Subject: Tracked robot with a snake arm

Hello,

Our research group studies how flexible arms can take hold of things whose shape nobody knows beforehand. For our own field experiments we need a tracked robot with a snake arm. It drives up to an object outdoors, grips it without crushing it and carries it off. With our partner laboratories we would use five a year.

The arm should hold 1 kg level at its far end and reach 1.5 m ahead of the tracks. It must grip odd shapes up to 250 mm across. For our control work we have to measure the arm's whole shape while it moves. We also want to renew a damaged stretch of it ourselves.

The robot must pass narrow doors, so it may be 650 mm wide at most. It needs 50 mm of ground clearance, 2 m/s on the level, and the strength to climb and descend 20 degree grass slopes. Four of us lift it into a van, so 100 kg is the limit. It works for 2.5 hours of mixed driving and gripping with no line to a wall, in dust and light showers. Whatever rides on the deck must stand jolts of 3 g. Spent batteries must come out in the field with one hand tool. One stop button must end all powered motion.

Our video cameras have the usual 1/4-20 UNC tripod thread. One of them must look over the arm from at least 1 m above the ground. We also clamp on instruments of up to 1 kg, and need a firm place for them on the deck that reaches at least 600 mm above the ground.

This is a middle-priced product: good bought drives are fine, waste is not. The maker is a small machine shop. At this number it cannot pay for moulds or dies, and two fitters assemble everything by hand.

Kind regards

**Design reasoning**

## What one kilogram costs out in front

The shoulder has to stand a little behind the front of the tracks, so 1.5 m ahead of them, with some reserve, means about 1.85 m from the shoulder. The first question is how much of that should be soft. A soft arm of the whole length, at about 2.5 kg per metre, asks 18 N m at its root for the payload and 42 N m for its own weight. A muscle bundle 105 mm across gives about 35 N m. So I put a rigid upper arm of 590 mm first and hang a soft trunk of 1,190 mm on its elbow.

Cables or air could bend the trunk. Cables want nine winches at its root. At only 0.5 kg each they add 4.5 × 9.81 × 0.65 = 29 N m at the shoulder, and the outer sections' cables squeeze the inner ones. With air, the nine pressure regulators (2.25 kg) stay on the deck, and the arm yields when it touches something. I choose air.

## The trunk

It has three sections, each with three air channels, so each can bend two ways and stretch. A muscle is a silicone tube in a polyester braid laid at 78 degrees, which makes it lengthen under pressure. In the base section two 33 mm muscles form a channel. The braid's limiting area is 894 mm², so at 8.3 bar the pair pushes 2 × 0.83 × 894 × 0.87 = 1,290 N. It acts 31 mm off the axis, which makes 40 N m at rest length. The rubber takes its share, and I rate the section at 35. The middle section has six muscles of 30 mm (25 N m), and the tip has three of 29 mm (7 N m).

Round a 250 mm object the tip section wraps about 148 degrees and the middle section about 127. Together they pass well beyond half a turn, so no gripper is needed.

Each tube is clamped on a turned aluminium plug of 21.5 mm, behind a 23 mm bead. The band squeezes the 3 mm wall to 2.25 mm. The plugs screw into plates, and the sections are screwed together plate to plate. The base section takes its air through stems at the trunk's root. The other two sections' hoses end in brass nipples that go in from the outer face of the plate before them. So hoses can be renewed without opening the muscles.

For the shape, nine string encoders sit round the root, three for each section's end. At 60 % stretch the sections measure 1.6 × 1,122 = 1,795 mm, so I buy encoders with 2,500 mm of line. The strings run through 43 nylon guides per robot. These are powder-printed, because they have curved tunnels for the cord that sews them on.

## Moving the root

Three channels do not lift equally well in every direction, so the whole trunk rolls 180 degrees each way to bring a strong channel underneath. A small gearmotor gives 11.2 N m, and gears of 19 and 61 teeth make 36 N m of it. At 35 N m the teeth carry 765 N. On module 1.5 and 12 mm of width that means about 810 MPa on the flanks, so both gears are case-hardened 16MnCr5 in a closed, greased case. Air crosses the roll axis in a bought nine-way rotary union, and signals cross in its slip ring.

With the arm level I count 4.6 kg at 0.3 m, 5.8 kg at 0.65 m, 3 kg at 1.3 m and the payload at 1.9 m. That makes about 107 N m at the shoulder. The gearmotor gives 75 N m at 9 rpm. A 12 to 25 tooth chain turns this into 156 N m at 26 degrees per second, and I rate the joint at 150. The chain then pulls 150 / 0.038 = 3.9 kN, so it is a triplex.

The elbow motor could sit at the elbow. That would cost 13 N m at the shoulder, which it could bear, but it would put the mass high up and need a second set of power leads up there, besides the roll motor's. I keep the motor in the hull. A chain on 15-tooth sprockets runs up beside the arm tube, inside two guard tubes. These end 69 mm above the shoulder's axis, and below them fingers could reach the chain. So a printed guard on the arm foot closes round the lower sprocket and turns with the arm. At the elbow's rated 70 N m it pulls 2.3 kN, against a breaking load of 17.8 kN. Open shims under the arm tube set its tension. Rubber buffers end both joints' travel just past their working ranges.

## A narrow hull between two belts

Two belts of 152 mm leave 268 mm between them. The hull is two 8 mm side frames with bulkheads, floor and lid, 240 mm clear inside. Two track motors of 220 mm cannot lie end to end in that, so one sits about 96 mm ahead of the rear axle and the other as far behind it. Each drives its rear wheel by chain.

At the full 100 kg on 20 degrees, with a tenth of the load on the ground as drag, the belts pull 428 N together. That is 428 / 2 × 0.13 = 28 N m a side, and the drives are rated at 30. Downhill at 2 m/s up to 490 W comes back, less gear losses, and two 250 W brake resistors on the frames take it, but only just: on ground with less drag the robot must descend more slowly. Eccentric wheel spindles tension the belts and the track motors' chains from outside.

Batteries under the lid would mean undoing 22 screws. I put one pack inside each track loop instead, behind a cover with four captive screws, and it slides out between the wheels.

On the deck stand two 1.6 l air bottles, the regulators on bent shelves 28 mm above the cleats, and a post for instruments. A sheet-metal box at the rear holds computer and radio, and carries the camera mast. Nine hoses run up the arm in one sleeve and loop over to the union.

If a stop emptied the whole trunk, the coil would open and drop its load. So the dump valve's solenoid vents only the near shelf's manifold, which feeds the base section, and does it through a throttle. It is to be set so that a lifted load takes about three seconds to sink. The other two manifolds get their air from ahead of the solenoid, and their regulators hold it without power. The hand lever on the same valve empties all three manifolds and the trunk with them. It opens the coil for a caught hand, and must be locked in that place before anyone works on the trunk, as the coil stays under pressure even when the robot is switched off.

At five a year nearly every made piece is laser-cut, bent, sawn, turned, milled or printed. Seals, foam and boards are cut from sheet, so nothing needs a mould or die. Most plates and blocks are 6061, and bent sheet is 5052. The arm foot, elbow cheeks and axle blocks are 7075, and the solid shafts are 42CrMo4. Motors, chains, bearings, valves and encoders are bought.

Assembly starts at the front bulkhead with shafts, housings and arm foot. Frames, motors and chains follow, then floor, electronics, wheels and belts. The deck goes on as one group. The arm, the mount and the trunk, section by section, come next, then the rear box, bottles and batteries. The roll motor's lead has a loop that lets the lid rise 150 mm before it is unplugged.

## Against the brief

- **1 kg level:** missed on paper. The tip is asked for an estimated 6.6 N m once it has stretched by a fifth. The trunk holds only with a base channel rolled underneath, but the nearest tip channel then stands 30 degrees aside and gives 7 × cos 30° = 6.1 N m. The tip's muscles must be turned 30 degrees on their plates. Even then 6.6 of 7 N m is no margin, and the load is to be tested; at the worst roll angle I expect about 0.7 kg. A fast move with the load held out would ask about 40 N m of the base section's 35. The control program must therefore limit the arm's acceleration, keep a base channel underneath while a load is held out, and curl the load in towards the base section before any fast move. A loaded trunk then never asks more of a section than it gives at that roll angle: at best 35 N m from the base and, once turned, 7 N m from the tip. Moves with a load take longer for it. At full stretch the trunk carries 1 kg only hanging down.
- **Reach:** met, 1,750 mm ahead of the tracks against 1,500.
- **250 mm objects:** geometry met, 275 degrees round them; grip, and that it crushes nothing, to be tested.
- **Shape measurement:** provided; accuracy to be tested.
- **Renewing a section:** met, but not quickly. Besides screws and nipples, the strings that run through it must be drawn out, threaded again and crimped anew.
- **Width:** met, 572 of 650 mm.
- **Ground clearance:** met, 60 mm under the floor plugs, 50 needed.
- **Speed:** met, 168 rpm on a 130 mm radius gives 2.3 m/s, above the 2 asked.
- **Slope:** torque met, 23 of 30 N m a side at the present 83 kg, and 28 at the full 100 kg. Grip on grass and the brake resistors' heat on long descents are to be tested.
- **Mass:** met. I budgeted 72 kg; the sum of all pieces comes to about 83 kg of the 100 allowed.
- **2.5 hours:** to be tested. The batteries hold 720 Wh, which is 2.9 hours at an average of 250 W. Air is the limit: 3.2 l at 310 bar holds about 900 l, as air at that pressure is less dense than the simple product says. That gives about 35 complete fillings of 25 l, fewer when stretched. Busy gripping needs fresh bottles. Whether a filling every four minutes is enough must be asked of the buyer.
- **Dust and showers:** to be tested. Hull and box have gaskets, but regulators and string encoders stand in the open. They need covers, or a protection class confirmed by their suppliers.
- **3 g jolts:** to be tested; on paper they put about 7 MPa into the post with 1 kg on top, 16 into the near shelf and 24 into a full bottle's neck.
- **Batteries:** met, one hex key. They are charged off the robot.
- **Stop:** met by design. It cuts the motors, closes the brakes and vents only the base section, so a lifted load sinks slowly and stays in the coil. How gently it sinks and how long the coil holds are to be tested.
- **Cameras and instruments:** met; the mast camera, on a 1/4-20 UNC stud, looks out at 1,112 mm (at least 1,000) and the post ends at 680 mm (at least 600).
- **Cost:** not costed; bought units and shop hours must be priced before release.

Some weak spots remain. Fingers can reach the track chains and the elbow chain at its upper sprocket, and the shelves overhang the belts without a guard. Someone caught in the coil at full reach is about 2.5 m from the hand lever, so nobody may work near the arm alone, and a second release within reach of the coil must be added. Nothing but pressure and braid limits a section's stretch; a cord has to stop it before the camera cable's 70 %. One elbow hose flexes on a 26 mm radius where 30 is usual, and needs a wider loop. With the arm down and the trunk fully raised, the roll motor's lead lies on the floor and bends tightly, so it must be led another way. The supplier must confirm about 2 kN on the arm gearheads' output bearings. The drive board's heating is still to be measured.

## To be done next

Besides the 1 kg, one need is still missed: no finger may get into the track chains, into the elbow chain at its upper sprocket, or between shelves and belts. The model that follows has no guards there, and they must be made before its release.

At the elbow the guard tubes end 54 mm below the axis, and from there the chain lies open round its sprocket. It needs a printed cover that stays with the arm and lets the trunk mount swing past.

Flat sheet won't do for either place at the tracks. Only 7 mm lie between a track chain and the wheel's inner disc, on the right the belt passes 8 mm behind the chain, and the spindle shifts the wheel by up to 5 mm each way. A skirt from a shelf down to the belt would shear a finger that lies between two cleats. So covers have to be worked out for the whole upper run of each belt, and for the windows and the open side of each rear wheel. They must let mud fall out and leave the wheel spindles within reach. Their weight comes out of the 17 kg still free.

design.py (build123d, millimetres) builds the pieces and their assembly, and ends with product, the parts list, where each made piece names the folder of its shop programs. Its other words: bodies: what moves as one, the first standing still; joins: how the copies of a body hold; joints: a tree, each at 0 in the pose drawn; stops: copies that meet at the end of a range; couples: gears, screws, belts and cables; rolls: how it runs on the floor; cables: drawn only; order: each copy with the way it comes from, and how far; show: about six seconds of the product at work; along: threaded on before the wire is fixed; yearly: how many are made in a year; spec: the ratings, loads, sizes and flows of such a product; drives: what moves each axis; tools: tool points with their payload; harnesses: wires and cables with their ends, holds and runs, cut to length; tolerances: datums, sizes and fits that matter, by piece. Part 1 of 6:

FILE: design.py
"""The front is -y."""

import math
from functools import cache

from build123d import *


# Tracks
TRACK_X = 210
TRACK_W = 152
BELT_T = 4
CLEAT_H = 7
KNUCKLE_D = 7
BELT_LINKS = 120
LINKS_PER_CLEAT = 3
LUG_H = 12
FRONT_Y, FRONT_R = -290, 117  # wheel radii run to the belt's inner face
REAR_Y, REAR_R = 285, 130
ROAD_Y, ROAD_R = -58, 76.5
FRONT_Z, REAR_Z, ROAD_Z = (r + BELT_T + CLEAT_H for r in (FRONT_R, REAR_R, ROAD_R))
REAR_TEETH, ROAD_TEETH = 51, 30
DISC_T = 8
HUB_D, HUB_W, HUB_L, PILOT_D = 70, 64, 100, 50
HUB_WAIST = 32
HUB_PCD, HUB_SCREWS = 60, 5
BLOCK_L, BLOCK_H, BLOCK_T, BLOCK_HOLES = 78, 40, 20, (60, 24)
CAM_D, CAM_T, CAM_THROW, CAM_ROOM = 40, 5.5, 5, (40.2, 6)  # the spindle's eccentric head, and its groove in the block
SPINDLE_BORE, SPINDLE_L, SPINDLE_FLATS, FLATS_L = 20.2, 152, 9, 6

# Hull
HULL_X, FRAME_T = 120, 8  # inner face of a side frame
SIDE_X = HULL_X + FRAME_T
HULL_FRONT, HULL_REAR = -250, 438
HULL_LOW, HULL_TOP = 67, 226
SKIN_T, LID_T, OVERHANG = 3, 5, 2
GASKET_T, GASKET_GAP, LID_SPACER_D = 3, 2, 6  # closed-cell EPDM foam, free and squeezed
DECK = HULL_TOP + GASKET_GAP + LID_T
TUBE_PLAY = 0.4  # between a drawn tube and what goes into or over it
BULKHEAD_Y = (HULL_FRONT + FRAME_T / 2, HULL_REAR - FRAME_T / 2)
BULKHEAD_Z = (76, 98, 218)
RIM_HOLES = [(s * (HULL_X + FRAME_T / 2), -232 + 79 * k) for s in (1, -1) for k in range(9)] + [(x, y) for y in BULKHEAD_Y for x in (-70, 70)]
NOSE, NOSE_D = (-380, 92), 50
POD_Y, POD_Z, POD_W = (-40, 150), (98, 212), 93
POD_ARC, POD_FLANGE = ROAD_R + 2, 5  # pod and cover keep outside the road wheel
POD_HOLES = [(-34, 206), (144, 206), (144, 104), (30, 104)]
POD_FEET = [(58, 111), (128, 111), (-6, 199)]
FLUTE_Y, FLUTE_Z, FLUTE_W, FLUTE_DEPTH = (0.5, 133.5), [113 + 12 * k for k in range(8)], 7, 2.5
POD_LEAD = (-24, 182)
BATTERY, BATTERY_AT = (130, 80, 92.5), (77.5, 163.5)  # it slides out between the wheels
PAD_T, PAD_GAP = 8, 5  # the cover's closed-cell foam, free and squeezed
DRIVE_BOARD, DRIVE_BOARD_Y = (210, 200), 33
DRIVE_BOARD_HOLES = [(x, y) for x in (-100, 100) for y in (-95, 0, 95)] + [(0, -95), (0, 60)]
DRIVE_CHANNELS = [(-70, 33, 1), (70, 33, 1), (-62, -61, -1), (0, -61, -1), (62, -61, -1)]  # motor plugs, -1 where the bridge is turned round
DRIVE_PLUGS = {"J1": (27, 55), "J2": (-27, 55), "J3": (29.5, 21), "J4": (8.5, 12.5), "J10": (-8.5, 18.5), "J5": (40, 6), "J6": (62, 83), "J7": (-62, 83), "J8": (85, 83), "J9": (-85, 83)}
SIGNAL_PLUG, TERMINAL_H = 32, 7
BOARD_T, STANDOFF_L = 1.6, 12
HULL_GLAND_AT, DECK_SOCKET_AT = (0, 211), (88, -3)
CONTACTOR_AT, CONTACTOR_HOLES, CONTACTOR_H, CONTACTOR_STUDS = (50, 192), 54, 44, 20
RESISTOR_AT, RESISTOR, RESISTOR_HOLES, RESISTOR_LEAD = (285, 128), (80, 110, 15), (50, 98), 32
HATCH_AT, HATCH, HATCH_RIM = (0, 50), (124, 102), 13  # over all fuses of the drive board
HOSE_CLAMP_AT, HOSE_CLAMP_HOLES, HOSE_CLAMP_H, HOSE_Z = (-25, -80), 36, 35, 16
LOOP_TIE_Y = -230  # these ties hold the arm's slack cables clear of the lid's edge
BEND_R = 4

# Roller chains to ISO 606: teeth of the driven and the driving sprocket, links and size
CHAINS = {"06B": dict(pitch=9.525, roller=6.35, gap=5.72, inner=1.4, outer=1.1, plate=8.2, pin=3.28, tooth=5.3),
          "08B": dict(pitch=12.7, roller=8.51, gap=7.75, inner=1.75, outer=1.55, plate=11.8, pin=4.45, tooth=7.2)}
ARM_ROWS, ROW_PITCH = 3, 10.24  # triplex from the arm motors
CHAIN_SLACK = 0.3  # the shafts stand so much closer than a taut chain allows
TRACK_CHAIN, TRACK_CHAIN_X = (30, 12, 42, "06B"), 156
ARM_CHAIN, ARM_CHAIN_X = (25, 12, 50, "06B"), 87
ELBOW_CHAIN, ELBOW_CHAIN_X = (15, 15, 108, "08B"), -38.5
SHOE_AT, SHOE, SHOE_R, SHOE_SOCKET = (99, -228), (41, 27, 16), 20, 10  # chain adjusters: 16 of lift takes up a new chain's tolerance and 0.5 % of wear
ADJUSTER, ADJUSTER_HOLES = (36, 23, 12), 24
TRACK_MOTOR_PCD, ARM_MOTOR_PCD, ROLL_MOTOR_PCD = 64, 52, 33

# Shoulder and upper arm
SHOULDER = (-305, 160)
ARM_LEAN = 4
SHOULDER_RANGE, ELBOW_RANGE = (-8, 83), (-95, 10)
SHOULDER_STOPS, ELBOW_STOPS = (-9, 84), (-97, 12)  # buffers just past the ranges
HOUSING_X, HOUSING_W = 50, 106
HOUSING_CORNER_R = 10  # the chain guards' ends swing past these corners
HOUSING_SPARES = [(-32, 96), (-22, 58)]  # screws that close accessory threads; both faces are tapped, as the far housing lies the other way up
HOUSING_HOLES, HOUSING_REAR_HOLES = [(-42, 43), (-42, -43)], [(64, 38), (64, -38)]
HOUSING_PINS, CHAIN_ROOM_X, CHAIN_WINDOW = [(64, 22), (64, -22)], 78, (-30, 50)
SHAFT_D, SHAFT_END, DRIVE_HUB = 25, 117, (72, 112)
SHAFT_BEARING = 52
MOTOR_RISE, MOTOR_PLATE_X = 33, 68
MOTOR_POSTS = (80, 118)
BUSH_BORE, BUSH_D, BUSH_L, STEADY_D, STEADY_FLANGE = 14, 16, 15, 22, 2
SET_SCREW_AT = {1: 12, ARM_ROWS: 1.5 * ROW_PITCH}  # on a motor's sprocket of so many rows
FOOT_X, FOOT_R, FOOT_TOP = (-16, 47), 22, 42
FOOT_TAIL, BUFFER, STOP_HOLES = 50, (56, 18, 3), [(-16, 21), (16, 21)]
FOOT_GUARD_R, FOOT_GUARD_TOP, FOOT_GUARD_X, FOOT_GUARD_HOLES = 39, 66, -49.3, [(-16.5, 32), (16.5, 32)]  # round the elbow chain's lower sprocket, and below the chain guards' ends
DRIVE_KEY, FOOT_KEY, ELBOW_KEY = (92, 48), (21.5, 50), (36.5, 28)  # middle and length of the seats
KEY_W, KEY_DEPTH = 8, 4
LOWER_HUB, UPPER_HUB = (25, 47), (29, 47)
STEM_PIN = 31
COLLAR_TOP, COLLAR_SCREW = 75, 20
HEAD_SCREWS = [(-12, -21), (-12, 21)]
TUBE_D, TUBE_BORE = 32, 24
SPIGOT_D, SPIGOT_TOP = 25, 175  # the tube is reamed H7 for the stem's spigot, which takes the arm's moments
TUBE_BOLTS, TUBE_FLAT = (100, 150), (14, 1.3)  # width and depth of the flats under their washers
GUARD_D, BRACKET_T = 25, 4
GUARD_EYE, GUARD_FORK = 17, 7  # a bracket's reach past a guard's middle
TENSION_SHIM, TUBE_TRAVEL = 1, 7  # open shims of 0 to 7, pushed under the tube from the side, set the elbow chain
SPARE_SCREW = 85  # below the elbow
HEAD_W, HEAD_R, HEAD_DROP, HEAD_SOCKET = 40, 28, 54, 30
CHEEK_X, CHEEK_T = 21, 8
ELBOW_PCD = 33
PIN_HEAD_T, PIN_FLATS = 3, 22  # the elbow pin's head
ELBOW_BEARING_W, BUFFER_PINS, BUFFER_D = 16, [(-21, -24), (21, -24)], 14
SHOULDER_SEAT, ELBOW_SEAT, ROLL_SEAT = 51.98, 41.98, 64.98

# Trunk mount: z along the trunk from the point over the elbow, y up
MOUNT_TILT, MOUNT_RISE = 5, 97
MOUNT_BACK, MOUNT_FRONT = 2, 36
MOUNT_HOLES = (68, 62)
PLATE_PINS, CLIP_ROOM = [(35, 20), (-35, -20)], (68, 4.5)
CHEEK_HOLES, CHEEK_PINS = [(9, -45), (29, -55)], [(9, -55), (29, -45)]
ROLL_TEETH, PINION_TEETH, MODULE, BACKLASH = 61, 19, 1.5, 0.1
ROLL_CENTRES = MODULE * (ROLL_TEETH + PINION_TEETH) / 2
GEAR_Z, GEAR_W, PINION_W, FLANGE_Z, RING_Z, RING_T, COVER_Z = 41, 12, 13, 48, 63, 3, 81
GEAR_BORE, PINION_BORE, COLLAR_D = 46, 12, 74
ROLL_PLATE_T, CASE_R, CASE_H, CASE_ROOM, CASE_BUSH = 4, 55, 20, 14, 14
CASE_RIM, CASE_SCREWS, CASE_PINS = 51.75, (62, 118, 200, 340), (20, 160)  # radius and angles
PINION_KEYWAY = (4.05, 7.8)  # width (D10), and reach from the axis
NECK_T, NECK_SCREWS = 6, (61, 6, 30)  # circle, count and first angle: they lie outside the seals
ROTOR_SCREW = Rot(0, 0, 30) * Location((0, -36, FLANGE_Z - 3.5), (90, 0, 0))
ROTOR_R, ROTOR_DIMPLE, HOSE_PORT_R = 20, 1.8, 13
ENCODERS, ENCODER_R, ENCODER_HOLES = 9, 78, 26
ENCODER_START, ENCODER_H, NOSE_OFFSET, NOSE_TOP = -10, 42, -12, 53
STRING_D, TRUMPET_R = 0.8, 5  # braided Vectran line, and the flare that it leaves its encoder over
UNION_D, UNION_L, SLIP_RING_L = 55, 132, 52
LEAD_ASIDE = 30  # the leads leave the slip ring turned so far, and pass beside the arm when the trunk is raised
TORQUE_PLATE, GROMMET_LIP = 1.5, 1.8  # the union's housing floats on four grommets
UNION_PORTS = [(-42, -20 - 22 * k) for k in range(5)] + [(-70, -31 - 22 * k) for k in range(4)]  # angle, z

# Trunk
MUSCLE_BORE, CUFF_D, CUFF_L = 20, 26, 18
PLUG_D, PLUG_BEAD = 21.5, 23  # the clamp squeezes the tube's wall by a quarter, behind the bead
ROOT_PLATE_T, END_PLATE_T, COVER_T = 10, 8, 5
SEAL_W, SEAL_T, SEAL_GROOVE, SEAL_LAND = 1.8, 2, (3.2, 1.5), 7.6  # a seal fills 75 % of its groove, which runs round a land that holds the air groove
STUD_D, STUD_PITCH, STUD_L, PLUG_PORT = 6, 0.75, 7.5, 2.5
SLEEVE_D, SLEEVE_L, ANCHOR_ASIDE = 5, 20, 6
INLET_R, INLET_ANGLE = 16, 90
NIPPLE_D, NIPPLE_HEAD, NIPPLE_L, NIPPLE_BORE = 7.5, 9, 9, 2
NIPPLE_GROOVE = (5.1, 2)  # diameter and width, for an O-ring 5 x 1.5
AIR_GROOVE = (4.4, 2.5)  # width and depth
GUIDE_W, CLAMP_W = 7, 12
TIE_D, CORD, TIE_OUT, TIE_RISE = 8.4, 1.4, 3.8, 1.2  # loops of cord through the braids of two channels
STITCH_D, TWINE, STITCH_OUT, STITCH_ANGLE = 4, 0.8, 0.9, 20  # loops that sew a tip guide to its muscle's braid
EYELET_D, EYELET_BORE, EYELET_BELL = 9, 6, 4
SECTIONS = {  # muscles, their diameter and circle, the strings' first row and radius, guide pitch, greatest bend, and each length's bend and its direction
    "Base": dict(n=6, d=33, r=36, row=30, string=47, pitch=43, curl=90, bends=[(30, -108)] * 2 + [(5.2, 64)] * 5),
    "Middle": dict(n=6, d=30, r=32, row=30, string=42, pitch=43, curl=140, bends=[(9.5, -21)] * 8),
    "Tip": dict(n=3, d=29, r=17, row=0, string=34, pitch=33.5, curl=200, bends=[(3.5, -86)] * 11),
}
STRETCH = 0.6
CORE_HOSE, CORE_R, CAMERA_CABLE = 4, 5, 3
HOSE_COILS = {"Base": (12.5, 5.7), "Middle": (11, 7.8)}  # radius and turns
STATIONS = {  # the doubled plates at each section's root: diameter, centre hole, screw circle, screws
    "Base": dict(d=108, hole=16, pcd=98, screws=6),
    "Middle": dict(d=104, hole=16, pcd=92, screws=3),
    "Tip": dict(d=92, hole=5, pcd=80, screws=3),
}
CAP_PCD, CAP_H = 44, 14

# Deck
POST_AT, POST_D, POST_FOOT, POST_TOP = (-107, 30), 42, 400, 680
POST_WALL = 6
POST_TIES, MOTOR_TIE, TIE_W = (38, 130), 57, 4.8  # cable ties, above the post's foot and behind the roll motor's face
POST_SPARE = Rot(0, 0, -150) * Location((POST_D / 2, 0, 147), (0, 90, 0))
POST_KNOB = Rot(0, 0, 65) * Location((POST_D / 2, 0, 195), (0, 90, 0))  # for an accessory's bracket; none is fitted, and it is screwed home
BOTTLE_AT, BOTTLE_PITCH, BOTTLE_ANGLE = (-30, 168), 155, 73
BOTTLE_D, BOTTLE_L, BOTTLE_NECK = 120, 250, 62
BOTTLE_BAR_H, BOTTLE_BAR_END, GALLERY_Z = 30, 22, 8
REDUCER_AT, PILLAR_H, VALVE_REACH = (66, 214), 70, 66
SHELF_X, SHELF_TOP, SHELF_OUT, SHELF_IN = 110, 313, 205, 84  # the cleats pass 28 below
SCREW_WAY = 8.5  # holes over the lid's screws
NEAR_SHELF, FAR_SHELF = (98, 332), (58, 410)
MANIFOLD_X, MANIFOLD_L, MANIFOLD_W, MANIFOLD_H = 180, 160, 50, 16
MANIFOLDS = [(1, 178), (-1, 110), (-1, 326)]  # side and middle
MANIFOLD_HOLES = [(x, y) for x in (-18, 18) for y in (-26, 26)]
REGULATOR_PITCH, REGULATOR_W, REGULATOR_H, OUTLET_Z = 52, 50, 42, 14
REGULATOR_HOLES = [(-18, -15), (18, 15)]
BLEED_AT, BLEED_D = 12, 4  # a second mouth of the outlet, over a check valve to the gallery
DUMP_Y, DUMP_H = 296, 104
G1_8, G1_2 = 9.73, 20.96
TRIPOD_D, TRIPOD_PITCH = 6.35, 1.27  # the cameras' 1/4-20 UNC

# Rear box
BOX_X, BOX_Y, BOX_Z, BOX_T = 236, (495, 620), (190, 515), 3
SIDE_PLATE_T, BAR = 4, 12
BARS = [(BOX_Y[0] + BOX_T + BAR / 2, z) for z in (203, 502)] + [(BOX_Y[1] - BAR / 2, z) for z in (BOX_Z[0] + BOX_T + BAR / 2, BOX_Z[1] - BOX_T - BAR / 2)]
BAR_HOLES_Y, BAR_HOLES_Z = (-200, 0, 200), (-180, 20, 180)
UPRIGHT_SCREWS = (271, 298, 456)
SIDE_SCREWS = BARS + [(BARS[2][0], z) for z in UPRIGHT_SCREWS]
COVER_SCREWS_X, COVER_SCREWS_Z, BOX_COVER_T, EAVE = (-200, -100, 0, 100, 200), (315, 410), 2, 6
BOX_BOLTS = (225, 285)
RAIL_Z, RAIL_L, RAIL_OFF, RAIL_HOLES = 306, 430, 6, (-205, 190)
MAST_AT, MAST_D, MAST_L, MAST_SEAT, MAST_PCD = (-162, 558), 22, 480, 85, 38
MAST_PLATE_HOLES, MAST_SCREW = (76, 78), 134
MAST_SLOT, MAST_SLOT_W, MAST_SLOT_DEPTH, MAST_SLOT_ANGLE = (45, 86), 12, 10, -45
WHIP_AT, TOP_GLAND_AT = (138, 535), (-70, 575)
MAST_GLAND_AT = (-97, 588)
ROOF_PLATE_AT, ROOF_PLATE_HOLES, ROOF_SCREW = (-97, 531), 26, (-37, 571)
GLAND_PLATE_D, GLAND_PLATE_PCD = 72, 60
CAMERA_X, CAMERA_Y = 222, 530
STOP_AT, SWITCH_AT, LAMP_AT, TETHER_AT = (212, 474), (160, 280), (-12, 455), (40, 470)
VALVE_GLAND_AT, CAMERA_GLAND_AT, TRUNK_GLAND_AT = (138, 454), (50, 412), (92, 428)
LINK_GLAND_AT, DRAIN_AT = (0, 222), (-150, 585)  # the link crosses from the hull between the frames' horns, above the box's underside
COMPUTER_AT, COMPUTER_HOLES = (135, 360), (82, 54)
RADIO_AT, RADIO_HOLES = (65, 250), 50
VIDEO_AT, VIDEO_HOLES = (222, 380), 100
CONTROL_BOARD, CONTROL_BOARD_AT = (200, 130), (-92, 372)
CONTROL_PLUGS = {"J1": (86, -6), "J2": (86, 48), "J3": (70, -54), "J4": (76, -20), "J5": (80, -42), "J6": (20, -48), "J7": (52, -54), "J8": (86, 20), "J9": (62, 48), "J10": (86, 34)}
CONTROL_BOARD_HOLES = [(x, y) for x in (-95, 0, 95) for y in (-60, 60)]

UP, DOWN = (Align.CENTER, Align.CENTER, Align.MIN), (Align.CENTER, Align.CENTER, Align.MAX)
THREAD_PITCH = {3: 0.5, 4: 0.7, 5: 0.8, 6: 1, 8: 1.25, 10: 1.5, 12: 1.75, G1_8: 0.907, G1_2: 1.814}
SIDES = (1, -1)


def polar(r, angle):
    return r * math.cos(math.radians(angle)), r * math.sin(math.radians(angle))


def circle_of(d, count, start=0):
    return [polar(d / 2, start + 360 * k / count) for k in range(count)]


def corners(w, h, at=(0, 0)):
    return [(at[0] + a * w / 2, at[1] + b * h / 2) for a in SIDES for b in SIDES]


def half_section(*points):
    with BuildSketch(Plane.XZ) as half:
        Polygon(*points, align=None)
    return half.sketch


def holes(plane, points, d, depth):
    """Holes that enter at the plane, against its normal."""
    with Locations(*[plane.location * Pos(*p) for p in points]):
        Cylinder(d / 2, depth, align=DOWN, mode=Mode.SUBTRACT)


def blind_taps(plane, points, d, depth):
    holes(plane, points, d, depth)
    holes(plane, points, round(d - THREAD_PITCH[d], 1), depth + 2 * THREAD_PITCH[d])


def dowel_holes(plane, points, d, depth):
    holes(plane, points, d, depth)
    holes(plane, points, d - 0.3, depth + 1.5)


def seat(plane, d, depth):
    """A bore that fits, with a lead-in of 0.5."""
    holes(plane, [(0, 0)], d, depth)
    with Locations(plane):
        Cone(d / 2, d / 2 + 0.5, 0.5, align=DOWN, mode=Mode.SUBTRACT)


def top(z):
    return Plane.XY.offset(z)


def under(z):
    return Plane((0, 0, z), (1, 0, 0), (0, 0, -1))


def facing(at, way):
    return Plane(at, z_dir=way)


def hexagon(flats, z=0):
    with BuildSketch(top(z)) as shape:
        RegularPolygon(flats / 2, 6, major_radius=False)
    return shape.sketch


# Standard parts

@cache
def cap_screw(d, length):
    head, key = {3: (5.5, 2.5), 4: (7, 3), 5: (8.5, 4), 6: (10, 5), 8: (13, 6), 10: (16, 8)}[d]
    with BuildPart() as screw:
        Cylinder(head / 2, d, align=UP)
        Cylinder(d / 2, length, align=DOWN)
        extrude(hexagon(key, d), -0.55 * d, mode=Mode.SUBTRACT)
    return screw.part


@cache
def button_screw(d, length):
    head, key = {3: (5.7, 2), 4: (7.6, 2.5), 5: (9.5, 3), 6: (10.5, 4), TRIPOD_D: (11.1, 4)}[d]
    with BuildPart() as screw:
        revolve(half_section((0, -length), (d / 2, -length), (d / 2, 0), (head / 2, 0), (head / 2, 0.12 * d), (0.22 * head, 0.55 * d), (0, 0.55 * d)))
        extrude(hexagon(key, 0.55 * d), -0.35 * d, mode=Mode.SUBTRACT)
    return screw.part


@cache
def countersunk_screw(d, length):
    with BuildPart() as screw:
        revolve(half_section((0, -length), (d / 2, -length), (d / 2, -0.62 * d), (1.12 * d, 0), (0, 0)))
        extrude(hexagon(0.6 * d), -0.4 * d, mode=Mode.SUBTRACT)
    return screw.part


@cache
def set_screw(d, length):
    with BuildPart() as screw:
        Cylinder(d / 2, length, align=DOWN)
        chamfer(screw.edges().sort_by(Axis.Z)[0], 0.12 * d)
        extrude(hexagon(d / 2), -d / 2, mode=Mode.SUBTRACT)
    return screw.part


def shoulder_screw(d, length):
    """The shoulder's end, which seats, is z = 0."""
    thread, long, head, high = {5: (4, 8, 9, 4), 6: (5, 9.5, 10, 4.5)}[d]
    with BuildPart() as screw:
        revolve(half_section((0, -long), (thread / 2, -long), (thread / 2, 0), (d / 2, 0), (d / 2, length), (head / 2, length), (head / 2, length + high), (0, length + high)))
        extrude(hexagon(d / 2, length + high), -high / 2, mode=Mode.SUBTRACT)
    return screw.part


@cache
def nut(d, flats, high, insert=0):
    with BuildPart() as body:
        extrude(hexagon(flats), high)
        if insert:
            with Locations((0, 0, high)):
                Cone(0.47 * flats, 0.4 * flats, insert, align=UP)
        Hole(d / 2)
    return body.part


@cache
def ring(bore, outside, length):
    with BuildPart() as body:
        Cylinder(outside / 2, length, align=UP)
        if bore:
            Hole(bore / 2)
    return body.part


def heat_set_insert(d, length):
    with BuildPart() as insert:
        Cylinder(d / 2 + 0.5, length, align=DOWN)
        Hole(d / 2)
    return insert.part


def circlip(groove, outside, thick):
    with BuildPart() as clip:
        add(ring(groove, outside, thick))
        with Locations((groove / 2, 0)):
            Box(groove / 2, 4, 3 * thick, mode=Mode.SUBTRACT)
    return clip.part


def make_roll_circlip():
    """DIN 471 50 x 2, with its lugs: pliers need a clear 64.5 to fit it."""
    r, lug, back = 23.5, 6.9, 5.1
    with BuildPart() as clip:
        with BuildSketch():
            with Locations((-0.2 * back, 0)):
                Circle(r + 0.8 * back)
            Rectangle(r + lug, 16.3, align=(Align.MIN, Align.CENTER))
            Circle(r + lug, mode=Mode.INTERSECT)
            Circle(r, mode=Mode.SUBTRACT)
            Rectangle(r + lug, 6.3, align=(Align.MIN, Align.CENTER), mode=Mode.SUBTRACT)
        extrude(amount=2)
        holes(top(2), [(27.3, s * 5.65) for s in SIDES], 2.5, 2)
    return clip.part


def make_grommet():
    with BuildPart() as grommet:
        with Locations((0, 0, GROMMET_LIP / 2), (0, 0, -TORQUE_PLATE - GROMMET_LIP / 2)):
            Cylinder(6, GROMMET_LIP)
        fillet(grommet.edges(), 0.4 * GROMMET_LIP)
        Cylinder(4, TORQUE_PLATE, align=DOWN)
        Hole(2.5)
        fillet(grommet.edges().filter_by(GeomType.CIRCLE).filter_by(lambda e: abs(e.radius - 2.5) < 0.01), 0.2 * GROMMET_LIP)
    return grommet.part


def key_shape(length, square=False):
    """Parallel key DIN 6885 A or B 8 x 7, in a seat of that length on the +y side of a shaft along z."""
    with BuildPart() as key:
        with BuildSketch(Plane((0, SHAFT_D / 2 - KEY_DEPTH, 0), (0, 0, 1), (0, 1, 0))):
            if square:
                Rectangle(length - KEY_W, KEY_W)
            else:
                SlotOverall(length, KEY_W)
        extrude(amount=7)
    return key.part


@cache
def fitting(thread, length, flats, high, bore):
    """Straight air fitting; the hose meets it at the top."""
    with BuildPart() as body:
        extrude(hexagon(flats), 0.35 * high)
        Cylinder(0.45 * flats, high, align=UP)
        Cylinder(thread / 2, length, align=DOWN)
        if bore:
            Hole(bore / 2)
    return body.part


@cache
def gland(thread, flats, high, bore, length=8):
    with BuildPart() as body:
        revolve(half_section((0, -length), (thread / 2, -length), (thread / 2, 0.4 * high), (0.5 * flats, 0.4 * high), (0.5 * flats, 0.8 * high), (0.38 * flats, high), (0, high)))
        extrude(hexagon(flats), 0.22 * high)
        Hole(bore / 2)
    return body.part


def pitch_radius(teeth, size):
    return CHAINS[size]["pitch"] / 2 / math.sin(math.pi / teeth)


@cache
def chain_layout(n1, n2, links, size):
    """Centre distance and the pins of a closed chain, clockwise from the top of the first sprocket."""
    r1, r2, a = pitch_radius(n1, size), pitch_radius(n2, size), 0
    for _ in range(20):
        wrap = n2 * (0.5 - a / math.pi)
        run = (links - n1 * (0.5 + a / math.pi) - wrap) / 2
        step = CHAINS[size]["pitch"] - CHAIN_SLACK / run
        centres = run * step / math.cos(a)
        a = math.asin((r1 - r2) / centres)
    a, pins = math.degrees(a), []
    for s in range(links):
        if s < run:
            pins.append(Vector(polar(r1, 90 - a)) + polar(s * step, -a))
        elif s < run + wrap:
            pins.append(Vector(centres, 0) + polar(r2, 90 - a - (s - run) * 360 / n2))
        elif s < 2 * run + wrap:
            pins.append(Vector(centres, 0) + polar(r2, a - 90) - polar((s - run - wrap) * step, a))
        else:
            pins.append(Vector(polar(r1, a - 90 - (s - 2 * run - wrap) * 360 / n1)))
    return dict(centres=centres, pins=pins, phase1=90 - a, phase2=90 - a + run % 1 * 360 / n2)


ARM_L = chain_layout(*ELBOW_CHAIN)["centres"]
STRAND = pitch_radius(ELBOW_CHAIN[0], ELBOW_CHAIN[3])
TRACK_MOTOR_OFFSET = chain_layout(*TRACK_CHAIN)["centres"]
ARM_CHAIN_SLOPE = math.degrees(math.asin(MOTOR_RISE / chain_layout(*ARM_CHAIN)["centres"]))
ARM_MOTOR_OFFSET = polar(chain_layout(*ARM_CHAIN)["centres"], ARM_CHAIN_SLOPE)[0]
TUBE_FOOT = COLLAR_TOP + BRACKET_T + TENSION_SHIM
TUBE_L = ARM_L - HEAD_DROP + HEAD_SOCKET - TUBE_FOOT
TUBE_SOCKET = SPIGOT_TOP - TUBE_FOOT + TENSION_SHIM + 4
GUARD_L = round(ARM_L - HEAD_DROP - COLLAR_TOP) + TUBE_TRAVEL - TENSION_SHIM
TUBE_SLOTS = [z + TENSION_SHIM - TUBE_TRAVEL / 2 for z in TUBE_BOLTS]
HEAD_BOLT = HEAD_DROP - 12
UPPER_PHASE = chain_layout(*ELBOW_CHAIN)["phase2"] + 90 + MOUNT_TILT - ARM_LEAN


@cache
def roller_chain(n1, n2, links, size, rows=1):
    c, pins, last = CHAINS[size], chain_layout(n1, n2, links, size)["pins"], (rows - 1) * ROW_PITCH
    places = [Location((p + q) / 2, (0, 0, math.degrees(math.atan2(q.Y - p.Y, q.X - p.X)))) for p, q in zip(pins, pins[1:] + pins[:1])]
    both = lambda start, thick: (top(last + start), top(-start - thick))
    with BuildPart() as inner:
        with BuildSketch(*both(c["gap"] / 2, c["inner"])):
            SlotCenterToCenter(c["pitch"], c["plate"])
        extrude(amount=c["inner"])
        if last:
            with BuildSketch(*[top(c["gap"] / 2 + k * ROW_PITCH) for k in range(rows - 1)]):
                SlotCenterToCenter(c["pitch"], c["plate"])  # the plates between the rows
            extrude(amount=ROW_PITCH - c["gap"])
        with Locations(*[(s * c["pitch"] / 2, 0, last / 2) for s in SIDES]):
            Cylinder(c["roller"] / 2, last + c["gap"])
    with BuildPart() as outer:
        with BuildSketch(*both(c["gap"] / 2 + c["inner"], c["outer"])):
            SlotCenterToCenter(c["pitch"], 0.9 * c["plate"])
        extrude(amount=c["outer"])
        with BuildSketch(*both(c["gap"] / 2 + c["inner"] + c["outer"], 1.2)):
            with GridLocations(c["pitch"], 0, 2, 1):
                Circle(c["pin"] / 2)
        extrude(amount=1.2)
    return Part(Compound([solid.moved(p) for k, p in enumerate(places) for solid in (outer if k % 2 else inner).solids()]).wrapped)


@cache
def sprocket(teeth, bore, hub, z0, z1, phase=0, key=0, screws=None, rows=1, size="06B"):
    r, roller = pitch_radius(teeth, size), CHAINS[size]["roller"]
    with BuildPart() as wheel:
        with BuildSketch(*[top(k * ROW_PITCH) for k in range(rows)]):
            Circle(r + 0.3 * roller)
            with PolarLocations(r, teeth, phase):
                Circle(0.51 * roller, mode=Mode.SUBTRACT)
                Polygon(*[(x * roller, y * roller) for x, y in ((-0.19, -0.46), (0.47, -0.73), (0.47, 0.73), (-0.19, 0.46))], align=None, mode=Mode.SUBTRACT)
        extrude(amount=CHAINS[size]["tooth"] / 2, both=True)
        with Locations((0, 0, z0)):
            Cylinder(hub / 2, z1 - z0, align=UP)
        Hole(bore / 2)
        if key:
            Box(key, bore / 2 + 0.33 * key + 0.65, 100, align=(Align.CENTER, Align.MIN, Align.CENTER), mode=Mode.SUBTRACT)
        if screws:
            holes(top(z1), circle_of(*screws[:2]), screws[2], z1 - z0)
    return wheel.part


def spline(play=0):
    """DIN 5480 16 x 0.8, 18 teeth, with straight flanks"""
    with BuildSketch() as section:
        Polygon(*[polar(r + play, 20 * k + a) for k in range(18) for r, a in ((7.12, -8), (7.92, -2.5), (7.92, 2.5), (7.12, 8))], align=None)
    return section.sketch


def motor_sprocket(rows):
    """The track motors' are keyed, the arm motors' splined."""
    with BuildPart() as wheel:
        if rows == 1:
            add(sprocket(TRACK_CHAIN[1], 16, 27, -3, 17, key=5))
        else:
            add(sprocket(ARM_CHAIN[1], BUSH_BORE, 27, -3, (rows - 1) * ROW_PITCH + 3, rows=rows))
            extrude(spline(0.03), 30, both=True, mode=Mode.SUBTRACT)
        holes(facing((13.5, 0, SET_SCREW_AT[rows]), (1, 0, 0)), [(0, 0)], 4, 7)
    return wheel.part


def gearmotor(d, gear_l, length, pilot, pcd, screw, shaft):
    """Case of a planetary gearmotor with encoder and brake; its face is z = 0."""
    r = d / 2
    with BuildPart() as case:
        revolve(half_section((0, 2), (pilot / 2, 2), (pilot / 2, 0), (r, 0), (r, -gear_l), (r - 2, -gear_l), (r - 2, -gear_l - 3), (r - 1, -gear_l - 3),
                             (r - 1, 0.5 * d - length), (r - 3, 0.5 * d - length), (r - 3, 2 - length), (r - 5, -length), (0, -length)))
        holes(top(0), circle_of(pcd, 4, 45), screw, 2.5 * screw)
        holes(top(2), [(0, 0)], shaft + 0.1, 32)
    return case.part


def gearmotor_shaft(d, length, key, key_at, key_l):
    with BuildPart() as shaft:
        with Locations((0, 0, -29.8)):
            Cylinder(d / 2, length + 29.8, align=UP)
        with Locations((0, d / 2 - key / 10, key_at)):
            Box(key, key, key_l)
    return shaft.part


def make_arm_motor_shaft():
    start = ARM_CHAIN_X - MOTOR_PLATE_X - 3
    with BuildPart() as shaft:
        with Locations((0, 0, start)):
            Cylinder(8.5, start + 29.8, align=DOWN)
        extrude(spline(), start + 28)
        Cylinder(BUSH_BORE / 2, HULL_X - STEADY_FLANGE + BUSH_L - MOTOR_PLATE_X, align=UP)
    return shaft.part


def make_roll_motor():
    with BuildPart() as case:
        add(gearmotor(42, 62, 156, 22, ROLL_MOTOR_PCD, 4, PINION_BORE))
        with BuildSketch(Plane.XZ.offset(-16)):
            with Locations((0, -76)):
                RectangleRounded(12, 12, 2)  # terminal cover
            with Locations((0, -130)):
                RectangleRounded(16, 22, 2)  # hood of the encoder's leads
        extrude(amount=-17)
        with Locations(Location((0, 16, -106), (-90, 0, 0))):
            Cylinder(6, 22, align=UP)  # brush cap
    return case.part


# Tracks

BELT_SLOPE = 2 * math.degrees(math.atan2(REAR_R - FRONT_R, REAR_Y - FRONT_Y))
BELT_RUNS = (REAR_Y - FRONT_Y, math.radians(180 + BELT_SLOPE) * REAR_R, REAR_Y - FRONT_Y, math.radians(180 - BELT_SLOPE) * FRONT_R)
BELT_PITCH = sum(BELT_RUNS) / BELT_LINKS
REAR_PHASE = math.degrees((ROAD_Y + 34 * BELT_PITCH - REAR_Y) / REAR_R) - 90  # the knuckle in the middle of the wrap


def belt_place(link):
    """A place on the belt's inner face, so many links behind the road wheel; its x points outward."""
    s = (ROAD_Y - FRONT_Y + link * BELT_PITCH) % sum(BELT_RUNS)
    if s < BELT_RUNS[0]:
        return Pos(FRONT_Y, FRONT_Z) * Rot(0, 0, -90) * Pos(FRONT_R, s)
    if s < sum(BELT_RUNS[:2]):
        return Pos(REAR_Y, REAR_Z) * Rot(0, 0, math.degrees((s - BELT_RUNS[0]) / REAR_R) - 90) * Pos(REAR_R, 0)
    if s < sum(BELT_RUNS[:3]):
        return Pos(REAR_Y, REAR_Z) * Rot(0, 0, 90 + BELT_SLOPE) * Pos(REAR_R, s - sum(BELT_RUNS[:2]))
    return Pos(FRONT_Y, FRONT_Z) * Rot(0, 0, 90 + BELT_SLOPE + math.degrees((s - sum(BELT_RUNS[:3])) / FRONT_R)) * Pos(FRONT_R, 0)


def belt_outline(out):
    front, rear = Vector(FRONT_Y, FRONT_Z), Vector(REAR_Y, REAR_Z)
    with BuildSketch() as outline:
        with BuildLine():
            a = CenterArc(rear, REAR_R + out, -90, 180 + BELT_SLOPE)
            b = CenterArc(front, FRONT_R + out, 90 + BELT_SLOPE, 180 - BELT_SLOPE)
            Line(a @ 1, b @ 0)
            Line(b @ 1, a @ 0)
        make_face()
    return outline.sketch


def make_track():
    """Open-grid modular belt with crowned cleats; the lugs behind them run between the wheels' discs."""
    half, lug = TRACK_W / 2, HUB_W / 2 - 1
    with BuildPart() as cleat:
        with BuildSketch(Plane.XZ):
            Polygon((2, -half), (BELT_T + 2.5, -half), (BELT_T + 5.5, 14 - half), (BELT_T + CLEAT_H, 42 - half), (BELT_T + CLEAT_H, half - 42),
                    (BELT_T + 5.5, half - 14), (BELT_T + 2.5, half), (2, half), align=None)
            for s in SIDES:
                Polygon(*[(x, s * (lug - inset)) for x, inset in ((3, 14), (3, 0), (-LUG_H / 2, 0), (-LUG_H, 3), (-LUG_H, 9))][::s], align=None)
        extrude(amount=3, both=True)
    with BuildPart() as belt:
        with BuildSketch():
            add(belt_outline(BELT_T))
            add(belt_outline(0), mode=Mode.SUBTRACT)
            with Locations(*[belt_place(k) for k in range(BELT_LINKS)]):
                Circle(KNUCKLE_D / 2)  # hinge knuckles, which the teeth drive
        extrude(amount=half, both=True)
        with Locations(*[belt_place(k + 0.5) for k in range(0, BELT_LINKS, LINKS_PER_CLEAT)]):
            add(cleat.part)
        with Locations(*[belt_place(k + 0.5) * Pos(2, 0, z) for k in range(BELT_LINKS) if k % LINKS_PER_CLEAT for z in (-56, -28, 0, 28, 56)]):
            Box(8, 8.6, 14, mode=Mode.SUBTRACT)
    return belt.part


def wheel_disc(r, teeth, window_r, window_d, windows):
    with BuildPart() as disc:
        with BuildSketch():
            Circle(r if teeth else r - KNUCKLE_D / 2)
            if teeth:
                with PolarLocations(r + 1, teeth):
                    Circle(KNUCKLE_D / 2 + 1, mode=Mode.SUBTRACT)
            with PolarLocations(window_r, windows, 180 / windows):
                Circle(window_d / 2, mode=Mode.SUBTRACT)
            Circle(PILOT_D / 2 + 0.1, mode=Mode.SUBTRACT)
        extrude(amount=DISC_T)
        holes(top(DISC_T), circle_of(HUB_PCD, HUB_SCREWS), 5.3, DISC_T)
    return disc.part


def make_drive_disc():
    return wheel_disc(REAR_R, REAR_TEETH, 82, 48, 5)


def make_idler_disc():
    return wheel_disc(FRONT_R, 0, 80, 44, 5)


def make_road_disc():
    return wheel_disc(ROAD_R, ROAD_TEETH, 50, 28, 5)


def make_wheel_hub():
    a, b, p = HUB_W / 2, HUB_L / 2, PILOT_D / 2
    half = [(p, HUB_WAIST / 2), (HUB_D / 2, HUB_WAIST / 2), (HUB_D / 2, a - 0.5), (HUB_D / 2 - 0.5, a), (p, a), (p, b - 1), (p - 1, b), (21.5, b), (20.99, b - 0.5), (20.99, b - 12), (18.5, b - 12)]  # N7 seats for bearings 6004
    with BuildPart() as hub:
        revolve(half_section(*half, *[(r, -z) for r, z in reversed(half)]))
        blind_taps(top(a), circle_of(HUB_PCD, HUB_SCREWS), 5, 11)
        blind_taps(under(-a), circle_of(HUB_PCD, HUB_SCREWS), 5, 11)
    return hub.part


def make_wheel_spacer():
    return ring(SPINDLE_BORE, 26.8, HUB_L - 24)


def make_spindle_foot():
    r, high = SPINDLE_BORE / 2, TRACK_X - HUB_L / 2 - SIDE_X - BLOCK_T
    with BuildPart() as foot:
        revolve(half_section((r, 0), (CAM_D / 2, 0), (CAM_D / 2, 5), (13.4, high - 1), (13.4, high), (r, high)))
    return foot.part


def make_spindle():
    """Turned by the flats on its tip, its eccentric head shifts it along the block's slot and takes up belt or chain; the axle nut then clamps it."""
    end = TRACK_X + HUB_L / 2 - SIDE_X - CAM_ROOM[1] - 1.5
    with BuildPart() as spindle:
        revolve(half_section((0, 0), (9.99, 0), (9.99, end - 0.5), (9.5, end), (6, end), (6, SPINDLE_L - 1), (5, SPINDLE_L), (0, SPINDLE_L)))
        with Locations((0, CAM_THROW)):
            Cylinder(CAM_D / 2, CAM_T, align=DOWN)
        with Locations(*[(s * (SPINDLE_FLATS + 3) / 2, 0, SPINDLE_L) for s in SIDES]):
            Box(3, 12, FLATS_L, align=DOWN, mode=Mode.SUBTRACT)
    return spindle.part


def make_axle_block():
    with BuildPart() as block:
        with BuildSketch():
            Rectangle(BLOCK_L, BLOCK_H)
            SlotCenterToCenter(2 * CAM_THROW, SPINDLE_BORE, mode=Mode.SUBTRACT)
        extrude(amount=BLOCK_T)
        Box(CAM_ROOM[0], BLOCK_H, CAM_ROOM[1], align=UP, mode=Mode.SUBTRACT)
        with Locations(*[(*p, BLOCK_T) for p in corners(*BLOCK_HOLES)]):
            CounterBoreHole(3.3, 5.5, 7)
    return block.part


# Hull: frames, bulkheads, shoulder housings and floor meet on flange sealant

def side_frame(side):
    """Drawn in the product's y and z."""
    y, z = SHOULDER
    motor = (REAR_Y - side * TRACK_MOTOR_OFFSET, REAR_Z)
    face = top(FRAME_T)
    with BuildPart() as frame:
        with BuildSketch() as outline:
            Polygon((NOSE[0] - 28, HULL_LOW), (HULL_REAR, HULL_LOW), (BOX_Y[0], BOX_Z[0]), (BOX_Y[0], 298), (470, 298), (HULL_REAR + 4, HULL_TOP),
                    (HULL_FRONT - 10, HULL_TOP), (y - 55, z + HOUSING_W / 2), (NOSE[0] - 28, NOSE[1] + 18), align=None)
            fillet(outline.vertices().group_by(Axis.X)[0], 22)
        extrude(amount=FRAME_T)
        holes(face, [NOSE] + [(y + a, z + side * b) for a, b in HOUSING_HOLES], 9, FRAME_T)
        holes(face, [(a, b) for a in BULKHEAD_Y for b in BULKHEAD_Z], 4.5, FRAME_T)
        holes(face, [p for axle in ((FRONT_Y, FRONT_Z), (ROAD_Y, ROAD_Z), (REAR_Y, REAR_Z)) for p in corners(*BLOCK_HOLES, axle)], 6, FRAME_T)
        holes(face, POD_FEET, 5, FRAME_T)
        holes(face, [(CONTACTOR_AT[0] + s * CONTACTOR_HOLES / 2, CONTACTOR_AT[1]) for s in SIDES] * (side > 0) + corners(*RESISTOR_HOLES, RESISTOR_AT), 4, FRAME_T)
        holes(face, corners(*MOTOR_POSTS, (y + ARM_MOTOR_OFFSET, z)) + [(motor[0] + a, motor[1] + b) for a, b in circle_of(TRACK_MOTOR_PCD, 4, 45)], 6.6, FRAME_T)
        holes(face, [motor], 45.3, FRAME_T)
        holes(face, [POD_LEAD], 16, FRAME_T)
        holes(face, [SHOULDER, (y + ARM_MOTOR_OFFSET, z + side * MOTOR_RISE)], STEADY_D + 0.3, FRAME_T)
        edge = [(b, 0) for a, b in RIM_HOLES if a > HULL_X]
        blind_taps(Plane((0, HULL_TOP, FRAME_T / 2), (1, 0, 0), (0, 1, 0)), edge, 4, 11)
        blind_taps(Plane((0, HULL_LOW, FRAME_T / 2), (1, 0, 0), (0, -1, 0)), edge, 4, 11)
        blind_taps(Plane((BOX_Y[0], 0, FRAME_T / 2), (0, 1, 0), (1, 0, 0)), [(b, 0) for b in BOX_BOLTS], 5, 11)
    return frame.part


def make_left_frame():
    return side_frame(1)


def make_right_frame():
    return side_frame(-1)


def shoe_height(side):
    """Of the underside of the shoe that bears on the lower strand of an arm chain."""
    slope = math.radians(side * ARM_CHAIN_SLOPE + 90 - chain_layout(*ARM_CHAIN)["phase1"])
    apart = pitch_radius(ARM_CHAIN[0], ARM_CHAIN[3]) + CHAINS[ARM_CHAIN[3]]["plate"] / 2 + SHOE_R
    return round(SHOULDER[1] + ((SHOE_AT[1] - SHOULDER[0]) * math.sin(slope) - apart) / math.cos(slope) + SHOE_R - SHOE[2] - 0.05, 1)


def adjuster_screws():
    return [(s * SHOE_AT[0] + e * ADJUSTER_HOLES / 2, shoe_height(s) - ADJUSTER[2] / 2) for s in SIDES for e in SIDES]


def bulkhead(front):
    with BuildPart() as wall:
        with BuildSketch():
            with Locations((0, (HULL_LOW + HULL_TOP) / 2)):
                Rectangle(2 * HULL_X, HULL_TOP - HULL_LOW)
            if front:
                with Locations(*[(s * HULL_X, SHOULDER[1] + s * sum(CHAIN_WINDOW) / 2) for s in SIDES]):  # the housings cover these ways for the chains
                    RectangleRounded(2 * (HULL_X - CHAIN_ROOM_X), CHAIN_WINDOW[1] - CHAIN_WINDOW[0], 2, mode=Mode.SUBTRACT)
        extrude(amount=FRAME_T)
        for s in SIDES:
            blind_taps(Plane((s * HULL_X, 0, FRAME_T / 2), (0, 1, 0), (s, 0, 0)), [(z, 0) for z in BULKHEAD_Z], 4, 10)
            blind_taps(Plane((0, HULL_TOP if s > 0 else HULL_LOW, FRAME_T / 2), (1, 0, 0), (0, s, 0)), [(x, 0) for x, y in RIM_HOLES[-2:]], 4, 11)
        if front:
            for places, d in ((HOUSING_REAR_HOLES, 9), (HOUSING_PINS, 6)):
                holes(top(FRAME_T), [(s * x, SHOULDER[1] + z) for s in SIDES for x, z in places], d, FRAME_T)
            holes(top(FRAME_T), [(sum(FOOT_X) / 2 + x, SHOULDER[1] + z) for x, z in STOP_HOLES], 9, FRAME_T)
            holes(top(FRAME_T), adjuster_screws(), 5, FRAME_T)
        else:
            holes(top(FRAME_T), [HULL_GLAND_AT], 16, FRAME_T)
    return wall.part


def make_front_bulkhead():
    return bulkhead(True)


def make_rear_bulkhead():
    return bulkhead(False)


def hull_sheet(thick, d=4.5):
    with BuildPart() as sheet:
        with Locations((0, (HULL_FRONT + HULL_REAR) / 2)):
            Box(2 * (SIDE_X + OVERHANG), HULL_REAR - HULL_FRONT + 2 * OVERHANG, thick, align=UP)
        holes(top(thick), RIM_HOLES, d, thick)
    return sheet.part


def make_floor():
    with BuildPart() as floor:
        add(hull_sheet(SKIN_T))
        holes(top(SKIN_T), [(x, y + DRIVE_BOARD_Y) for x, y in DRIVE_BOARD_HOLES], 4.2, SKIN_T)
        holes(top(SKIN_T), [(s * SHOE_AT[0], SHOE_AT[1]) for s in SIDES], G1_8, SKIN_T)  # drains, through which a key reaches the chain adjusters
    return floor.part


def make_lid_gasket():
    with BuildPart() as gasket:
        add(hull_sheet(GASKET_T, LID_SPACER_D))
        with BuildSketch():
            with Locations((0, (HULL_FRONT + HULL_REAR) / 2)):
                RectangleRounded(2 * SIDE_X - 22, HULL_REAR - HULL_FRONT - 22, 4)
        extrude(amount=GASKET_T, mode=Mode.SUBTRACT)
    return gasket.part


BOTTLE_BAR = Pos(*BOTTLE_AT, DECK) * Rot(0, 0, BOTTLE_ANGLE)
BOTTLE_BAR_HOLES = corners(90, 26, (BOTTLE_PITCH / 2, 0))
HATCH_HOLES = [(k * (HATCH[0] + HATCH_RIM) / 2, s * (HATCH[1] + HATCH_RIM) / 2) for k in (-1, 0, 1) for s in SIDES]


def shelf_holes(side):
    y0, y1 = NEAR_SHELF if side > 0 else FAR_SHELF
    return [(side * (SHELF_IN + 8), y) for y in (y0 + 12, (y0 + y1) / 2, y1 - 12)]

def make_lid():
    with BuildPart() as lid:
        add(hull_sheet(LID_T))
        holes(top(LID_T), [POST_AT], 11, LID_T)
        holes(top(LID_T), [REDUCER_AT] + [tuple((BOTTLE_BAR * Pos(*p)).position)[:2] for p in BOTTLE_BAR_HOLES], 6.6, LID_T)
        holes(top(LID_T), shelf_holes(1) + shelf_holes(-1) + [(HOSE_CLAMP_AT[0] + s * HOSE_CLAMP_HOLES / 2, HOSE_CLAMP_AT[1]) for s in SIDES], 5, LID_T)
        holes(top(LID_T), [DECK_SOCKET_AT], 16.3, LID_T)
        holes(top(LID_T), [(HATCH_AT[0] + x, HATCH_AT[1] + y) for x, y in HATCH_HOLES], 4, LID_T)
        with BuildSketch():
            with Locations(HATCH_AT):
                RectangleRounded(*HATCH, 8)
        extrude(amount=LID_T, mode=Mode.SUBTRACT)
    return lid.part


def hatch_sheet(thick, d, window):
    with BuildPart() as sheet:
        with BuildSketch():
            RectangleRounded(HATCH[0] + 2 * HATCH_RIM, HATCH[1] + 2 * HATCH_RIM, HATCH_RIM / 2)
            if window:
                RectangleRounded(*HATCH, 8, mode=Mode.SUBTRACT)
        extrude(amount=thick)
        holes(top(thick), HATCH_HOLES, d, thick)
    return sheet.part


def make_fuse_hatch():
    return hatch_sheet(SKIN_T, 4.5, False)


def make_hatch_gasket():
    return hatch_sheet(GASKET_T, LID_SPACER_D, True)


def make_cross_tube():
    return ring(NOSE_D - 6, NOSE_D, 2 * HULL_X - 4)


def make_cross_tube_plug():
    r = (NOSE_D - TUBE_PLAY) / 2 - 3
    with BuildPart() as plug:
        revolve(half_section((4, 0), (NOSE_D / 2, 0), (NOSE_D / 2, 2), (r, 2), (r, 15), (r - 1, 16), (4, 16)))
    return plug.part


def pod_outline(inset=0):
    with BuildSketch() as outline:
        with Locations((sum(POD_Y) / 2, sum(POD_Z) / 2)):
            Rectangle(POD_Y[1] - POD_Y[0] - 2 * inset, POD_Z[1] - POD_Z[0] - 2 * inset)
        with Locations((ROAD_Y, ROAD_Z)):
            Circle(POD_ARC + inset, mode=Mode.SUBTRACT)
        fillet(outline.vertices(), 6)
    return outline.sketch


def flutes():
    """Both centres of each; the lower ones begin behind the arc."""
    return [((round(max(FLUTE_Y[0], ROAD_Y + math.sqrt(max(0, (POD_ARC + 8) ** 2 - (z - ROAD_Z) ** 2))), 1), z), (FLUTE_Y[1], z)) for z in FLUTE_Z]


def make_battery_pod():
    """It is bedded on sealant and screwed to the frame by its own flange, and stays there when the cover comes off."""
    with BuildPart() as pod:
        with BuildSketch():
            add(pod_outline())
            add(pod_outline(3), mode=Mode.SUBTRACT)
            with Locations(*POD_HOLES):
                Circle(7)
            with Locations(*[(BATTERY_AT[0] + y, sum(POD_Z) / 2) for y in (-BATTERY[0] / 2 - 3.5, -35, 35)]):
                Rectangle(6, POD_Z[1] - POD_Z[0] - 2)  # ribs that guide the battery
            with Locations(*[(POD_Y[1] - 8, BATTERY_AT[1] + s * 20) for s in SIDES]):
                Rectangle(14, 6)
            add(pod_outline(), mode=Mode.INTERSECT)
            with Locations((BATTERY_AT[0] - BATTERY[0] / 2, POD_LEAD[1])):
                Rectangle(20, 24, mode=Mode.SUBTRACT)  # room for its plug
        extrude(amount=POD_W)
        extrude(pod_outline(), POD_FLANGE)
        with BuildSketch():
            with Locations(BATTERY_AT):
                RectangleRounded(BATTERY[0] + 1, BATTERY[1] + 1, 8.5)
        extrude(amount=POD_W, mode=Mode.SUBTRACT)
        holes(top(POD_FLANGE), POD_FEET, 5.8, POD_FLANGE)
        holes(top(POD_FLANGE), [POD_LEAD], 25, POD_FLANGE)
        holes(top(POD_W), POD_HOLES, 6, 12)
    return pod.part


def make_right_battery_pod():
    with BuildPart() as pod:
        mirror(make_battery_pod(), Plane.XZ)
    return pod.part


def make_left_pod_cover():
    with BuildPart() as cover:
        extrude(pod_outline(), COVER_T)
        with BuildSketch(top(COVER_T)):
            for a, b in flutes():
                SlotCenterPoint((Vector(a) + b) / 2, b, FLUTE_W)
        extrude(amount=-FLUTE_DEPTH, mode=Mode.SUBTRACT)
        holes(top(COVER_T), POD_HOLES, 6.6, COVER_T)
    return cover.part


def make_right_pod_cover():
    with BuildPart() as cover:
        mirror(make_left_pod_cover(), Plane.XZ)
    return cover.part


def make_battery():
    with BuildPart() as pack:
        Box(*BATTERY, align=UP)
        fillet(pack.edges().filter_by(Axis.Z), 8)
        with BuildSketch(Plane.XZ):
            with Locations((0, BATTERY[2])):
                Trapezoid(80, 5, 30, align=(Align.CENTER, Align.MIN))  # pull strap
                Trapezoid(74, 3.8, 30, align=(Align.CENTER, Align.MIN), mode=Mode.SUBTRACT)
        extrude(amount=10, both=True)
    return pack.part


def make_battery_pad():
    """It seals on the pod's rim, presses the pack home, and keeps the four screws in the cover."""
    with BuildPart() as pad:
        with BuildSketch():
            add(pod_outline())
            with Locations(BATTERY_AT):
                RectangleRounded(90, 30, 5, mode=Mode.SUBTRACT)
        extrude(amount=PAD_T)
        holes(top(PAD_T), POD_HOLES, 5.7, PAD_T)
    return pad.part


def make_contactor():
    with BuildPart() as case:
        Box(42, 34, CONTACTOR_H, align=UP)
        fillet(case.edges().filter_by(Axis.Z), 4)
        with BuildSketch():
            SlotCenterToCenter(CONTACTOR_HOLES, 14)
        extrude(amount=3)
        holes(top(3), [(s * CONTACTOR_HOLES / 2, 0) for s in SIDES], 4.5, 3)
        with Locations((0, 0, CONTACTOR_H)):
            Box(2, 26, 10, align=UP)
            with GridLocations(CONTACTOR_STUDS, 0, 2, 1):
                Cylinder(2.5, 9, align=UP)
    return case.part


def make_brake_resistor():
    """It lies on heat-sink paste on a side frame."""
    wide, long, high = RESISTOR
    with BuildPart() as case:
        Box(wide, long - 24, high, align=UP)
        fillet(case.edges().filter_by(Axis.Y).group_by(Axis.Z)[-1], 3)
        Box(wide, long, 3, align=UP)
        with Locations((0, RESISTOR_LEAD, high)):
            Cylinder(7, 2, align=UP)  # outlet of the four leads
        holes(top(3), corners(*RESISTOR_HOLES), 4.5, 3)
    return case.part


def make_gap_pad():
    """It leads a track bridge's heat into the floor."""
    with BuildPart() as pad:
        Box(40, 30, 10, align=UP)
    return pad.part


def circuit_board(size, points):
    with BuildPart() as board:
        Box(*size, BOARD_T, align=UP)
        holes(top(BOARD_T), points, 3.2, BOARD_T)
    return board.part


def make_drive_board():
    return circuit_board(DRIVE_BOARD, DRIVE_BOARD_HOLES)


def make_control_board():
    return circuit_board(CONTROL_BOARD, CONTROL_BOARD_HOLES)


# Shoulder: z is the distance from the robot's middle

def chain_room():
    with BuildSketch() as room:
        with Locations(Rot(0, 0, ARM_CHAIN_SLOPE / 3)):
            SlotCenterPoint((32, 0), (64, 0), 88)
    return room.sketch
